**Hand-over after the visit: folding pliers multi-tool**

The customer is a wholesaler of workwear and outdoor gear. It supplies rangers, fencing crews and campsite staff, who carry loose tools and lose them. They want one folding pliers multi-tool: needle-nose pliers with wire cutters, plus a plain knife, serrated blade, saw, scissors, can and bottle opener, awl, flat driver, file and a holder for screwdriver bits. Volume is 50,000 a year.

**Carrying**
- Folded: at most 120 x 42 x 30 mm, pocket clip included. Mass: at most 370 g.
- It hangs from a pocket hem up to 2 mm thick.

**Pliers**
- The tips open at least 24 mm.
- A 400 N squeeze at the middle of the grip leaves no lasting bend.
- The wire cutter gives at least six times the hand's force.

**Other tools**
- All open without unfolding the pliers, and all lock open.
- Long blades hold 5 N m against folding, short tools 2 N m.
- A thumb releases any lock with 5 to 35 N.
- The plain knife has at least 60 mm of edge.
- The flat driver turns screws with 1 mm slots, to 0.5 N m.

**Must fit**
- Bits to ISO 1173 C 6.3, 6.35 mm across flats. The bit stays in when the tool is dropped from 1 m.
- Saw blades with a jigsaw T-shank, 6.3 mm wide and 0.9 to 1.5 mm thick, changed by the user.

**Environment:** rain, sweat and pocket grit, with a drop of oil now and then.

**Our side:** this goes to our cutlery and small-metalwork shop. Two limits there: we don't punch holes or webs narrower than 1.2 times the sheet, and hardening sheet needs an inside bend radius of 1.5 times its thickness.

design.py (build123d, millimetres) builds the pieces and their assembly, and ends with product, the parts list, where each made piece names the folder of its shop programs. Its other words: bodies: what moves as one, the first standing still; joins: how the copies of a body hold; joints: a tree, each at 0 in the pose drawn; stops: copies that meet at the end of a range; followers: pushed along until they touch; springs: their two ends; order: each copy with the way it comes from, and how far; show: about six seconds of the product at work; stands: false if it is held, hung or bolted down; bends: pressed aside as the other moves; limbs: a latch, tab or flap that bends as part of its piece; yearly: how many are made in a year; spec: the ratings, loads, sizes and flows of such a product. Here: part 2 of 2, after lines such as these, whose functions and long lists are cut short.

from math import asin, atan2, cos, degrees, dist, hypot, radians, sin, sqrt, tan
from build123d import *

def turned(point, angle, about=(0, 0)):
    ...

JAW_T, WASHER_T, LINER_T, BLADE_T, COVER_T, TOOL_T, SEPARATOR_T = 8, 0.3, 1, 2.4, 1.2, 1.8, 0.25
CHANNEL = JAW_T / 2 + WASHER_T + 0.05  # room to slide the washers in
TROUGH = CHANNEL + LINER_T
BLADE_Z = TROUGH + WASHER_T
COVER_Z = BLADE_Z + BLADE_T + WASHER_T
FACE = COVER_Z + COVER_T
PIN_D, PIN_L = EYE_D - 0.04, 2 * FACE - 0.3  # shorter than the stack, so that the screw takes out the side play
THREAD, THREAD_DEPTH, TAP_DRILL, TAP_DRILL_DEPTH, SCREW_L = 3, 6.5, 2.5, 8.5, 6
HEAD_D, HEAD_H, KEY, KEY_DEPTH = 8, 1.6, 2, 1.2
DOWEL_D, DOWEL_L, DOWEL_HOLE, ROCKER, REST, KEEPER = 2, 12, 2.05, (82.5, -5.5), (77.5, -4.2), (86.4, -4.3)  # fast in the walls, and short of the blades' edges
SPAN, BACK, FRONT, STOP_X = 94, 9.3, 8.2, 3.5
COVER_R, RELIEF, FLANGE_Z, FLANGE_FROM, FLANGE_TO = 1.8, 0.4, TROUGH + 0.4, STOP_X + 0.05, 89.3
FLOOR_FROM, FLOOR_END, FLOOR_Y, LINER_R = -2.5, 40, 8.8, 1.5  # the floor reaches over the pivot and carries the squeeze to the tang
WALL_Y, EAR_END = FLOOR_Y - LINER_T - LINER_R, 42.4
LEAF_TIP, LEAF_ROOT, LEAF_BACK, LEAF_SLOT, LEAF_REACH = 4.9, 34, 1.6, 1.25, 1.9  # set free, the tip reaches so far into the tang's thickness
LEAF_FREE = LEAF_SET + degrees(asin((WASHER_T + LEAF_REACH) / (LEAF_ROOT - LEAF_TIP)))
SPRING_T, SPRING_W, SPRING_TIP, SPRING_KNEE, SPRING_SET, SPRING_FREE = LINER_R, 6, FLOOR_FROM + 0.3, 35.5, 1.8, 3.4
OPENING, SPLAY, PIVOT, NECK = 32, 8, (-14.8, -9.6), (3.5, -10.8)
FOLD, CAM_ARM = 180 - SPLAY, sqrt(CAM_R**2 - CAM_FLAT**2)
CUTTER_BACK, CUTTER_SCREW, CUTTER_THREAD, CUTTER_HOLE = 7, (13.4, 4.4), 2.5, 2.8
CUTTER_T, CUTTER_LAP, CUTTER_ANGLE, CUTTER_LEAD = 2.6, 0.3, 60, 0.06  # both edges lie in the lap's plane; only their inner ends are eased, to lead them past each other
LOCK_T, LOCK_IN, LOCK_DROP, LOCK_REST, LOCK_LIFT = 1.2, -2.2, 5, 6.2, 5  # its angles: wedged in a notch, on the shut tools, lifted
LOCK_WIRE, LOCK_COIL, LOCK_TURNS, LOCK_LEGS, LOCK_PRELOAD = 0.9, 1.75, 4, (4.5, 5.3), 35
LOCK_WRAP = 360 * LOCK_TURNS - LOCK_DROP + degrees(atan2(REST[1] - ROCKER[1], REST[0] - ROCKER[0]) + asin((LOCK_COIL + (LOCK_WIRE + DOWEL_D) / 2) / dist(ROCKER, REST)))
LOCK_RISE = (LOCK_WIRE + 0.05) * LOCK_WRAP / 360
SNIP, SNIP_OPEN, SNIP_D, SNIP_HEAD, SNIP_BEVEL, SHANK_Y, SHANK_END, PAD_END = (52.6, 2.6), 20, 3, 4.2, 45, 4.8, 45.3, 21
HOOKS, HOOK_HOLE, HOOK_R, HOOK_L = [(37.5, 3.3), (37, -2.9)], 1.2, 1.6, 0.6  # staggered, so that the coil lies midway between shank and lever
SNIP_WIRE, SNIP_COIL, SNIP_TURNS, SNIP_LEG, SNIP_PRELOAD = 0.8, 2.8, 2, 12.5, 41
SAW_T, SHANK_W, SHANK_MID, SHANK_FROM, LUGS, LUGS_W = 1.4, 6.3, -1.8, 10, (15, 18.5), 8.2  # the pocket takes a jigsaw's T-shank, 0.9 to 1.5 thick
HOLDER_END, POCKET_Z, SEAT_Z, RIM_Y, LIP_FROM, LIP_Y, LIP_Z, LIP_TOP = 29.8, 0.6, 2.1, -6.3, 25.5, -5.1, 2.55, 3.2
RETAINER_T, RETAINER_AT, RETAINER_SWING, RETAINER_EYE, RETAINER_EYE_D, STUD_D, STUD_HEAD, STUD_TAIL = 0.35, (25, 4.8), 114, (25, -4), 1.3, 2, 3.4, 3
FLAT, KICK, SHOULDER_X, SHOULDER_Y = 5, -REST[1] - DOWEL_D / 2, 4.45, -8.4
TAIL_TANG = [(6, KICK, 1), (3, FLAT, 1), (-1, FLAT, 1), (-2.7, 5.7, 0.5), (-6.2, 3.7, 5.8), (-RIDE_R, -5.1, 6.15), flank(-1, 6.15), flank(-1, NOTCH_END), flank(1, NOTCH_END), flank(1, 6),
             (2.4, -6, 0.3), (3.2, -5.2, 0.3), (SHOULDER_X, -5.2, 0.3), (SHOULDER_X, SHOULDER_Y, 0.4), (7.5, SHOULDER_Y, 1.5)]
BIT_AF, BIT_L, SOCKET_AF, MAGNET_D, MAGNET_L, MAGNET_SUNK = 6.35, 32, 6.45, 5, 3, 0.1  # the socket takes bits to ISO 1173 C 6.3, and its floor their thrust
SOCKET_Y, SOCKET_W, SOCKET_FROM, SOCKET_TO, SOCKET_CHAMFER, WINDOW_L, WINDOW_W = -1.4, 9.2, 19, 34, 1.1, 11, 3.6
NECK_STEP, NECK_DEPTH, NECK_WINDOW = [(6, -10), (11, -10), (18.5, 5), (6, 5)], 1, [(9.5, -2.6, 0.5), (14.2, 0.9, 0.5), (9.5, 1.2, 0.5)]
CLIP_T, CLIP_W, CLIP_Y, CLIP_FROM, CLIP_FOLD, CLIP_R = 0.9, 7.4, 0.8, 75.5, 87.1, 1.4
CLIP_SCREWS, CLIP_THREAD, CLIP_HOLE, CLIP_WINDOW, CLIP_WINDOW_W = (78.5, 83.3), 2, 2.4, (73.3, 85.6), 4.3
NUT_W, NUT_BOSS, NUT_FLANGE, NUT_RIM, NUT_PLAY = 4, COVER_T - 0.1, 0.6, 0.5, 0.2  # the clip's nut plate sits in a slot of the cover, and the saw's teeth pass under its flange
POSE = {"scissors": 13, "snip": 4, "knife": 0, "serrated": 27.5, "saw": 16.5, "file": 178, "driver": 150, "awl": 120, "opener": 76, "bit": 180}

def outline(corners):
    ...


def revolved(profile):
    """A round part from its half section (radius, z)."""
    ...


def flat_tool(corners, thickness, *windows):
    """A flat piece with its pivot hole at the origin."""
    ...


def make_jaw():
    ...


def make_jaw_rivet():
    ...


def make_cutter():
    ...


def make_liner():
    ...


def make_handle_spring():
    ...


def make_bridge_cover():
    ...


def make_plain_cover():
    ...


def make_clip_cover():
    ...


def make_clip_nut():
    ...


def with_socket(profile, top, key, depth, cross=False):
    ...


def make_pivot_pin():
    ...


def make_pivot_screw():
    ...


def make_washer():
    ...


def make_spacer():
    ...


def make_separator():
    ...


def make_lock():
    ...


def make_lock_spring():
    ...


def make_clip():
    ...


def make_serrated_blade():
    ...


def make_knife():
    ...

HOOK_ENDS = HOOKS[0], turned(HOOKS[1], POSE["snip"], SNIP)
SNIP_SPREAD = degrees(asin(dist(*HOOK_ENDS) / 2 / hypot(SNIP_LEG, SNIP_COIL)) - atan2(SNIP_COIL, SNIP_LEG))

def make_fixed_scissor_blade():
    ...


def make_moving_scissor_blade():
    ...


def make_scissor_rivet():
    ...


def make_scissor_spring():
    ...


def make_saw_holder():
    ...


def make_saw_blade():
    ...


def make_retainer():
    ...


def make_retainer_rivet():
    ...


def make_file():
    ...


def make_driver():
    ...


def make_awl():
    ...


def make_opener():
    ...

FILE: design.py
def socket():
    """The hexagon, with the magnet's seat behind it."""
    with BuildPart() as room:
        with BuildSketch(Plane((SOCKET_FROM, SOCKET_Y, 0), x_dir=(0, 1, 0), z_dir=(1, 0, 0))):
            RegularPolygon(SOCKET_AF / 2, 6, major_radius=False)
        extrude(amount=SOCKET_TO - SOCKET_FROM)
        with Locations((SOCKET_FROM - (MAGNET_L + MAGNET_SUNK) / 2, SOCKET_Y, 0)):
            Cylinder(MAGNET_D / 2 + 0.1, MAGNET_L + MAGNET_SUNK, rotation=(0, 90, 0))
    return room.part

def make_bit_holder():
    low, z = SOCKET_Y - SOCKET_W / 2, JAW_T / 2
    with BuildPart() as holder:
        add(Pos(Z=-z) * flat_tool(TAIL_TANG + [(12.5, low, 2), (SOCKET_TO, low, 1), (SOCKET_TO, KICK, 1)], JAW_T, NECK_WINDOW))
        with BuildSketch(Plane.YZ.offset(12)):
            with Locations([(y, side * z) for y in (low, KICK) for side in (1, -1)]):
                RegularPolygon(SOCKET_CHAMFER, 4)
        extrude(amount=SOCKET_TO, mode=Mode.SUBTRACT)
        with BuildSketch(Plane.XY.offset(-z), Plane.XY.offset(z - NECK_DEPTH)):
            add(outline(NECK_STEP))
        extrude(amount=NECK_DEPTH, mode=Mode.SUBTRACT)
        with BuildSketch():
            with Locations((SOCKET_FROM + WINDOW_L / 2 + 0.5, SOCKET_Y)):
                RectangleRounded(WINDOW_L, WINDOW_W, 0.8)
        extrude(amount=z, both=True, mode=Mode.SUBTRACT)
        add(socket(), mode=Mode.SUBTRACT)
    return holder.part


# ---- Bought parts

def make_bit():
    flute = Pos(0.35, 0.35, BIT_L) * Rot(10, -10, 0) * Box(4, 4, 16, align=(Align.MIN, Align.MIN, Align.CENTER))
    with BuildPart() as bit:
        with BuildSketch():
            RegularPolygon(BIT_AF / 2, 6, major_radius=False)
        extrude(amount=BIT_L)
        add(revolved([(0, 0), (3.2, 0), (3.8, 0.6), (3.8, BIT_L - 10.5), (2.2, BIT_L - 7.5), (2.3, BIT_L - 4), (0.4, BIT_L), (0, BIT_L)]), mode=Mode.INTERSECT)
        with PolarLocations(0, 4):
            add(flute, mode=Mode.SUBTRACT)
    return bit.part


def screw(d, length, head, height, key, cross=False):
    shank = [(0, -length), (d / 2 - 0.25, -length), (d / 2, 0.25 - length), (d / 2, 0)]
    return with_socket([*shank, (head / 2, 0), (head / 2, height - 0.3, height - 0.4), (key * 0.6, height), (0, height)], height, key, 1, cross)


def rod(d, length):
    return revolved([(0, 0), (d / 2 - 0.15, 0), (d / 2, 0.15), (d / 2, length - 0.15), (d / 2 - 0.15, length), (0, length)])


# ---- Places. Handle B lies along +x; side A is side B turned over about the middle line of the pliers.

OVER = Rot(X=180)

MIDDLE = Pos(Z=FACE + HEAD_H) * Rot(Z=OPENING / 2 + SPLAY)
SIDES = [MIDDLE * turn * Rot(Z=-OPENING / 2) for turn in (OVER, Rot())]
JAWS = [side * Rot(Y=180) for side in SIDES]
A, B = HANDLES = [side * Pos(-PIVOT[0], PIVOT[1]) * Rot(Z=-SPLAY) for side in SIDES]
PIVOTS = [handle * Pos(x, 0) * turn for handle, turn in ((A, OVER), (B, Rot())) for x in (0, SPAN)]
WASHERS = [*[(x, z) for x in (0, SPAN) for z in (-JAW_T / 2 - WASHER_T, JAW_T / 2)], (0, -BLADE_Z), (0, TROUGH), (0, -COVER_Z), (0, COVER_Z - WASHER_T)]
LOCKED = [handle * Pos(ROCKER) * Rot(Z=LOCK_DROP) for handle in HANDLES]
SCISSORS = B * Rot(Z=POSE["scissors"]) * Pos(Z=BLADE_Z)
HOOK_LINE = degrees(atan2(HOOK_ENDS[0][1] - HOOK_ENDS[1][1], HOOK_ENDS[0][0] - HOOK_ENDS[1][0]))
SAW = A * Rot(Z=POSE["saw"]) * OVER * Pos(Z=BLADE_Z)
LAYERS = [JAW_T / 2 - TOOL_T - k * (TOOL_T + SEPARATOR_T) for k in range(4)]
TAIL = {name: B * Pos(SPAN, 0, z) * Rot(Z=180 - POSE[name]) for z, name in zip(LAYERS, ("file", "driver", "awl", "opener"))}
KEPT = B * Pos(SPAN, 0, -SEPARATOR_T) * Rot(Z=degrees(atan2(-KEEPER[1], SPAN - KEEPER[0])))
SOCKET = A * Pos(SPAN + SOCKET_FROM, SOCKET_Y) * Rot(Y=90)

CLIP = A * OVER * Pos(0, CLIP_Y, FACE + RELIEF)

if __name__ == "__main__":
    jaw, cutter, liner, bridge_cover = make_jaw(), make_cutter(), make_liner(), make_bridge_cover()
    handle_spring, separator = make_handle_spring(), make_separator()
    pin, pivot_screw, washer, spacer, lock, lock_spring = make_pivot_pin(), make_pivot_screw(), make_washer(), make_spacer(), make_lock(), make_lock_spring()
    cutter_screw, clip_screw, dowel = screw(CUTTER_THREAD, 6, 4.7, 1.4, 1.5), screw(CLIP_THREAD, 3, 4, 1.6, 2, cross=True), rod(DOWEL_D, DOWEL_L)
    assembly = Compound(children=[
        *[place * jaw for place in JAWS],  # Jaw
        MIDDLE * make_jaw_rivet(),  # Jaw rivet-1
        *[place * cutter for place in JAWS],  # Cutter
        *[place * Pos(*CUTTER_SCREW, -CUTTER_T) * OVER * cutter_screw for place in JAWS],  # Cutter screw
        *[place * liner for place in HANDLES],  # Liner
        *[place * handle_spring for place in HANDLES],  # Handle spring
        *[place * bridge_cover for place in HANDLES],  # Bridge cover
        A * make_clip_cover(),  # Clip cover-1
        B * make_plain_cover(),  # Plain cover-1
        *[place * OVER * Pos(Z=FACE) * pin for place in PIVOTS],  # Pivot pin
        *[place * Pos(Z=FACE) * pivot_screw for place in PIVOTS],  # Pivot screw
        *[place * Pos(x, 0, z) * washer for place in HANDLES for x, z in WASHERS],  # Washer
        *[place * Pos(SPAN, 0, z) * spacer for place in HANDLES for z in (-COVER_Z, TROUGH)],  # Spacer
        *[place * lock for place in (LOCKED[0], B * Pos(ROCKER))],  # Lock
        *[place * lock_spring for place in LOCKED],  # Lock spring
        *[place * Pos(*spot, -DOWEL_L / 2) * dowel for place, spot in ((A, ROCKER), (A, REST), (B, ROCKER), (B, REST), (B, KEEPER))],  # Dowel
        *[KEPT * Pos(Z=z) * separator for z in LAYERS[:-1]],  # Separator
        A * Rot(Z=POSE["serrated"]) * Pos(Z=BLADE_Z) * make_serrated_blade(),  # Serrated blade-1
        B * Pos(Z=-BLADE_Z - BLADE_T) * make_knife(),  # Knife-1
        SCISSORS * make_fixed_scissor_blade(),  # Fixed scissor blade-1
        SCISSORS * Pos(SNIP) * Rot(Z=POSE["snip"]) * Pos(-SNIP[0], -SNIP[1]) * make_moving_scissor_blade(),  # Moving scissor blade-1
        SCISSORS * Pos(*SNIP, BLADE_T / 2) * make_scissor_rivet(),  # Scissor rivet-1
        SCISSORS * Pos(*HOOKS[0], BLADE_T / 2) * Rot(Z=HOOK_LINE + 90 + SNIP_SPREAD) * Pos(SNIP_LEG, SNIP_COIL) * make_scissor_spring(),  # Scissor spring-1
        SAW * make_saw_holder(),  # Saw holder-1
        SAW * Pos(Z=POCKET_Z) * make_saw_blade(),  # Saw blade-1
        SAW * Pos(Z=SEAT_Z) * make_retainer(),  # Retainer-1
        SAW * Pos(RETAINER_AT) * make_retainer_rivet(),  # Retainer rivet-1
        TAIL["file"] * make_file(),  # File-1
        TAIL["driver"] * make_driver(),  # Driver-1
        TAIL["awl"] * make_awl(),  # Awl-1
        TAIL["opener"] * make_opener(),  # Opener-1
        A * Pos(SPAN, 0) * make_bit_holder(),  # Bit holder-1
        SOCKET * Pos(Z=-MAGNET_L - MAGNET_SUNK) * rod(MAGNET_D, MAGNET_L),  # Magnet-1
        SOCKET * Rot(Z=90) * make_bit(),  # Bit-1
        CLIP * make_clip(),  # Clip-1
        CLIP * Pos(Z=-COVER_T) * make_clip_nut(),  # Clip nut-1
        *[CLIP * Pos(x, 0, CLIP_T) * clip_screw for x in CLIP_SCREWS],  # Clip screw
    ])


def at(place, *point):
    return list((place * Pos(*point)).position)


def way(place, *direction):
    return list(Vector(at(place, *direction)) - place.position)


def copies(piece, *numbers):
    return [f"{piece}-{n}" for n in numbers]


def but(values, *names):
    return {name: value for name, value in values.items() if value and name not in names}


def made(name, material="stainless steel 420", finish="stainless steel", **more):
    return {name: {"folder": name.lower().replace(" ", "_"), "material": material, "finish": finish, **more}}


def thread(male, d, pitch, spot, start, end):
    return {"male": male, "d": d, "pitch": pitch, "from": [*spot, start], "to": [*spot, end]}


def hinge(name, on, place, point, low, high, **more):
    return {"name": name, "type": "hinge", "on": on, "moves": name, "at": at(place, *point), "axis": way(place, 0, 0, 1), "range": [low, high], **more}


def leaf(name, h, side):
    z0, z1 = sorted((side * (CHANNEL - 0.5), side * (BLADE_Z + 1)))
    return {"name": f"{name} leaf", "of": f"Liner-{NUMBER[h]}", "box": [[LEAF_TIP - 0.5, LEAF_BACK - 0.5, z0], [LEAF_ROOT, FLOOR_Y, z1]],
            "at": at(FRAME[h], LEAF_ROOT, LEAF_BACK, side * (CHANNEL + LINER_T / 2)), "axis": way(FRAME[h], 0, side, 0), "range": [0, LEAF_FREE]}


def spring_arm(h):
    return {"name": f"spring {h}", "of": f"Handle spring-{NUMBER[h]}", "box": [[FLOOR_FROM, 0, -TROUGH], [SPRING_KNEE, FLOOR_Y, TROUGH]],
            "at": at(FRAME[h], SPRING_KNEE, WALL_Y + SPRING_T / 2), "axis": way(FRAME[h], 0, 0, 1), "range": [-SPRING_SET, SPRING_FREE]}


def tilted(what, place, direction, point, axis, angle):
    return {**put(what, place, direction, 70), "turn": {"at": at(place, *point), "axis": way(place, *axis), "angle": angle}}


def put(what, place=B, direction=(0, 0, 1), travel=40):
    return {"put": what if isinstance(what, list) else [what], "from": way(place, *direction), "travel": travel}


def handle_parts(n):
    pairs = [c for piece in ("Pivot pin", "Pivot screw", "Spacer", "Dowel") for c in copies(piece, 2 * n - 1, 2 * n)]
    return [f"Liner-{n}", f"Handle spring-{n}", f"Bridge cover-{n}", UNDER[n], f"Lock spring-{n}", *copies("Washer", *range(8 * n - 7, 8 * n + 1)), *pairs]


def handle_steps(n, tail_tools, upper, lower):  # the loose layers stand on slave pins until the pivot pins push these out
    h, first, second, w = HANDLES[n - 1], 2 * n - 1, 2 * n, copies("Washer", *range(8 * n - 7, 8 * n + 1))
    channel = [{"put": [f"Liner-{n}"]}, tilted(f"Handle spring-{n}", h, turned((1, 0), 25), (FLOOR_END, FLOOR_Y - LINER_T), (0, 0, 1), 25)]
    return [{"group": f"channel {n}", "steps": channel}, {"put": [f"@channel {n}"], "path": [way(h, 0, 1.5, 0), way(h, 30, 0, 0)]}, put(w[:2], h, BEHIND), put(w[2:4], h, REAR), *[put(tool, h, REAR, 70) for tool in tail_tools],
            put(copies("Dowel", second, *[5] * (n == 2)), h), put(f"Lock spring-{n}", h, (0.3, -1, 0)), put(f"Lock-{n}", h, BEHIND), put(f"Dowel-{first}", h),
            *[put(what, h, BELOW) for what in ([w[4], f"Spacer-{first}"], lower, w[6], "@clip" if n == 1 else UNDER[n])],
            *[put(what, h) for what in ([w[5], f"Spacer-{second}"], upper, w[7], f"Bridge cover-{n}")],
            put(copies("Pivot pin", first, second), B, BELOW), put(copies("Pivot screw", first, second))]


FRAME, NUMBER, REAR, BEHIND, BELOW = {"A": A, "B": B}, {"A": 1, "B": 2}, (1, 0, 0), (0, -1, 0), (0, 0, -1)
UNDER = {1: "Clip cover-1", 2: "Plain cover-1"}  # the cover opposite each handle's bridge cover
LONG = {"serrated": ("A", "Serrated blade-1", 1), "saw": ("A", "Saw holder-1", -1), "scissors": ("B", "Fixed scissor blade-1", 1), "knife": ("B", "Knife-1", -1)}  # handle, tang, side
SHORT = {"bit": ("A", "Bit holder-1"), **{name: ("B", f"{name.title()}-1") for name in TAIL}}
OVERRUN = 3.5  # with its lock lifted, a tail tool runs past straight until it meets the lock's lip
LIFTED = {"lock A": -LOCK_DROP - LOCK_LIFT, "lock B": -LOCK_LIFT}
STOWED = {**{name: -POSE[name] for name in (*LONG, "snip")}, **{name: POSE[name] for name in SHORT}}
FOLDED = {**STOWED, "pliers": -OPENING, "handle A": -FOLD, "handle B": -FOLD}
SNIPPING = {"scissors": 180 - POSE["scissors"], "snip": SNIP_OPEN - POSE["snip"]}
SOFT, SPRING_STEEL, TOOL_STEEL, BLACK = "stainless steel 304", "stainless spring steel 301", "tool steel O1", "blackened steel"

product = {
    "name": "Folding pliers multi-tool",
    "yearly": 50000,
    "pieces": {
        **made("Jaw", threads=[thread(False, CUTTER_THREAD, 0.45, CUTTER_SCREW, 0, JAW_T / 2)]), **made("Jaw rivet", SOFT, set=True), **made("Cutter", TOOL_STEEL, BLACK),
        **made("Liner"), **made("Handle spring", SPRING_STEEL), **made("Bridge cover"), **made("Clip cover"), **made("Plain cover"),
        **made("Clip nut", SOFT, threads=[thread(False, CLIP_THREAD, 0.4, (x, 0), NUT_BOSS, -NUT_FLANGE) for x in CLIP_SCREWS]),
        **made("Pivot pin", threads=[thread(False, THREAD, 0.5, (0, 0), -PIN_L, THREAD_DEPTH - PIN_L)]),
        **made("Pivot screw", SOFT, threads=[thread(True, THREAD, 0.5, (0, 0), 0, -SCREW_L)]),
        **made("Washer", "phosphor bronze", "bronze"), **made("Separator", "phosphor bronze", "bronze"),
        **made("Spacer", SOFT), **made("Lock"), **made("Lock spring", SPRING_STEEL, flexible=True),
        **made("Serrated blade"), **made("Knife"), **made("Fixed scissor blade"), **made("Moving scissor blade"),
        **made("Scissor rivet", SOFT, set=True), **made("Scissor spring", SPRING_STEEL, flexible=True),
        **made("Saw holder"), **made("Saw blade", TOOL_STEEL, BLACK), **made("Retainer", SPRING_STEEL, flexible=True), **made("Retainer rivet", SOFT, set=True),
        **made("File"), **made("Driver"), **made("Awl"), **made("Opener"), **made("Bit holder"), **made("Clip", finish=BLACK),
        "Cutter screw": {"bought": "ISO7380 M2.5x6", "finish": "stainless steel"},
        "Clip screw": {"bought": "ISO7045 M2x3", "finish": "stainless steel"},
        "Dowel": {"bought": f"knurled dowel pin {DOWEL_D} x {DOWEL_L}, hardened stainless", "finish": "stainless steel", "material": "stainless steel 420", "grams": 0.3},
        "Magnet": {"bought": f"MAGNET {MAGNET_D}x{MAGNET_L}"},
        "Bit": {"bought": f"screwdriver bit PH2 x {BIT_L}, ISO 1173 C 6.3", "finish": BLACK, "material": "tool steel", "grams": 7},
    },
    "bodies": {
        "jaw B": ["Jaw-2", "Jaw rivet-1", "Cutter-2", "Cutter screw-2"], "pliers": ["Jaw-1", "Cutter-1", "Cutter screw-1"],
        "handle A": handle_parts(1) + ["Clip-1", "Clip nut-1", *copies("Clip screw", 1, 2)], "handle B": handle_parts(2) + ["Dowel-5", *copies("Separator", 1, 2, 3)],
        "lock A": ["Lock-1"], "lock B": ["Lock-2"],
        "serrated": ["Serrated blade-1"], "knife": ["Knife-1"], **{name: [SHORT[name][1]] for name in TAIL}, "bit": ["Bit holder-1", "Magnet-1", "Bit-1"],
        "scissors": ["Fixed scissor blade-1", "Scissor rivet-1", "Scissor spring-1"], "snip": ["Moving scissor blade-1"],
        "saw": ["Saw holder-1", "Saw blade-1", "Retainer rivet-1"], "retainer": ["Retainer-1"],
    },
    "joins": [["Jaw rivet-1", "Jaw-2", "stake"], ["Scissor rivet-1", "Fixed scissor blade-1", "stake"], ["Retainer rivet-1", "Saw holder-1", "stake"],
              ["Magnet-1", "Bit holder-1", "glue"], ["Bit-1", "Magnet-1", "magnet"], *[[f"Dowel-{n}", "Liner-1" if n < 3 else "Liner-2", "press"] for n in range(1, 6)],
              *[[f"Pivot screw-{n}", f"Pivot pin-{n}", "glue"] for n in range(1, 5)],
              *[[f"{screw}-{n}", nut, "glue"] for n in (1, 2) for screw, nut in (("Cutter screw", f"Jaw-{n}"), ("Clip screw", "Clip nut-1"))]],
    "joints": [
        hinge("pliers", "jaw B", MIDDLE, (0, 0), -OPENING, 0, after=but(STOWED), holds_by="hand"),
        hinge("handle A", "pliers", A, (0, 0), -FOLD, 0, after=but(FOLDED, "handle A"), holds_by=["Handle spring-1", "Jaw-1"]),
        hinge("handle B", "jaw B", B, (0, 0), -FOLD, 0, after=but(FOLDED, "handle B"), holds_by=["Handle spring-2", "Jaw-2"]),
        *[hinge(name, f"handle {h}", FRAME[h], (0, 0), -POSE[name], 180 - POSE[name], after={**but(FOLDED, name), f"{name} leaf": 0}, holds_by=[f"Liner-{NUMBER[h]}", tang])
          for name, (h, tang, _) in LONG.items()],
        *[hinge(name, f"handle {h}", FRAME[h], (SPAN, 0), POSE[name] - 180 - OVERRUN, POSE[name], after={**but(FOLDED, name), f"lock {h}": LIFTED[f"lock {h}"]},
                holds_by=[f"Lock-{NUMBER[h]}", tang]) for name, (h, tang) in SHORT.items()],
        hinge("lock A", "handle A", A, ROCKER, LIFTED["lock A"], LOCK_REST - LOCK_DROP, after={"bit": POSE["bit"]}),
        hinge("lock B", "handle B", B, ROCKER, LIFTED["lock B"], LOCK_REST, after={name: POSE[name] for name in TAIL}),
        hinge("snip", "scissors", SCISSORS, SNIP, STOWED["snip"], SNIPPING["snip"], after=but({**FOLDED, **SNIPPING}, "snip")),
        hinge("retainer", "saw", SAW, RETAINER_AT, -RETAINER_SWING, 0, after={**but(FOLDED), "saw": 180 - POSE["saw"]}, holds_by=["Retainer rivet-1", "Retainer-1"]),
    ],
    "limbs": [*[leaf(name, h, side) for name, (h, _, side) in LONG.items()], *map(spring_arm, FRAME)],  # each range ends where it is free; ramp and cam stop it short of that
    "followers": [*[{"joint": f"{name} leaf", "between": [f"{name} leaf", tang], "toward": 1} for name, (_, tang, _) in LONG.items()],
                  *[{"joint": f"spring {h}", "between": [f"spring {h}", f"Jaw-{n}"], "toward": 1} for h, n in NUMBER.items()]],
    "stops": [
        *[{"joint": "pliers", "at": end, "between": ["Jaw-1", "Jaw-2"]} for end in (-OPENING, 0)],
        *[{"joint": f"handle {h}", "at": 0, "between": [f"Liner-{n}", f"Jaw-{n}"]} for h, n in NUMBER.items()],
        *[{"joint": name, "at": end - POSE[name], "between": [tang, f"Bridge cover-{NUMBER[h]}" if side > 0 else UNDER[NUMBER[h]]]}
          for name, (h, tang, side) in LONG.items() for end in (0, 180)],
        *[{"joint": name, "at": POSE[name], "between": [tang, f"Dowel-{2 * NUMBER[h]}"]} for name, (h, tang) in SHORT.items()],
        *[{"joint": f"lock {h}", "at": LIFTED[f"lock {h}"], "between": [f"Lock-{n}", f"Liner-{n}"]} for h, n in NUMBER.items()],
        *[{"joint": "snip", "at": end["snip"], "between": ["Moving scissor blade-1", "Fixed scissor blade-1"]} for end in (STOWED, SNIPPING)],
    ],
    "bends": [["Retainer-1", "Saw holder-1"]],
    "springs": [
        *[{"copy": f"Lock spring-{n}", "from": [f"lock {h}", at(LOCKED[n - 1], -LOCK_LEGS[0], -LOCK_COIL, -LOCK_RISE / 2)],
           "to": [f"handle {h}", at(LOCKED[n - 1] * Rot(Z=LOCK_WRAP), LOCK_LEGS[1], -LOCK_COIL, LOCK_RISE / 2)]} for h, n in NUMBER.items()],
        {"copy": "Scissor spring-1", "from": ["scissors", at(SCISSORS, *HOOK_ENDS[0], BLADE_T / 2 - HOOK_L)], "to": ["snip", at(SCISSORS, *HOOK_ENDS[1], BLADE_T / 2 + HOOK_L)]},
    ],
    "order": [
        {"put": ["Jaw-2"]}, put("Jaw-1"), put("Jaw rivet-1"), *[put(f"{piece}-{n}", JAWS[n - 1], BELOW) for n in (1, 2) for piece in ("Cutter", "Cutter screw")],
        {"group": "scissors", "steps": [{"put": ["Fixed scissor blade-1"]}, put("Scissor spring-1"), put("Moving scissor blade-1"), put("Scissor rivet-1")]},
        {"group": "saw", "steps": [{"put": ["Saw holder-1"]}, tilted("Saw blade-1", SAW, (0.94, 0, 0.34), (SHANK_FROM, 0, POCKET_Z + SAW_T), (0, -1, 0), 20),
                                   put("Retainer-1", SAW, (0, 1, 0)), put("Retainer rivet-1")]},
        {"group": "clip", "steps": [{"put": ["Clip cover-1"]}, put("Clip nut-1", B, BELOW), put("Clip-1"), put(copies("Clip screw", 1, 2))]},
        *handle_steps(2, ["Opener-1", "Separator-3", "Awl-1", "Separator-2", "Driver-1", "Separator-1", "File-1"], "@scissors", "Knife-1"), *handle_steps(1, ["Bit holder-1"], "Serrated blade-1", "@saw"),
        put("Magnet-1", A, REAR), put("Bit-1", A, REAR),
    ],
    "show": [{"move": move, "seconds": seconds} for move, seconds in (
        (LIFTED, 0.2), (but(STOWED), 1.2), ({"lock A": LOCK_REST - LOCK_DROP, "lock B": LOCK_REST, "pliers": -OPENING}, 0.6), ({"pliers": 0}, 0.5), ({"pliers": -OPENING}, 0.5),
        ({"handle A": -FOLD, "handle B": -FOLD}, 1.4), (SNIPPING, 1), ({"snip": STOWED["snip"]}, 0.4), ({"snip": SNIPPING["snip"]}, 0.4))],
    "stands": False,
    "spec": {"grams": 330, "loads": [{"joint": "pliers", "newtons": 400}]},  # the hand squeezes the handles, 85 from the rivet, not the jaws
}
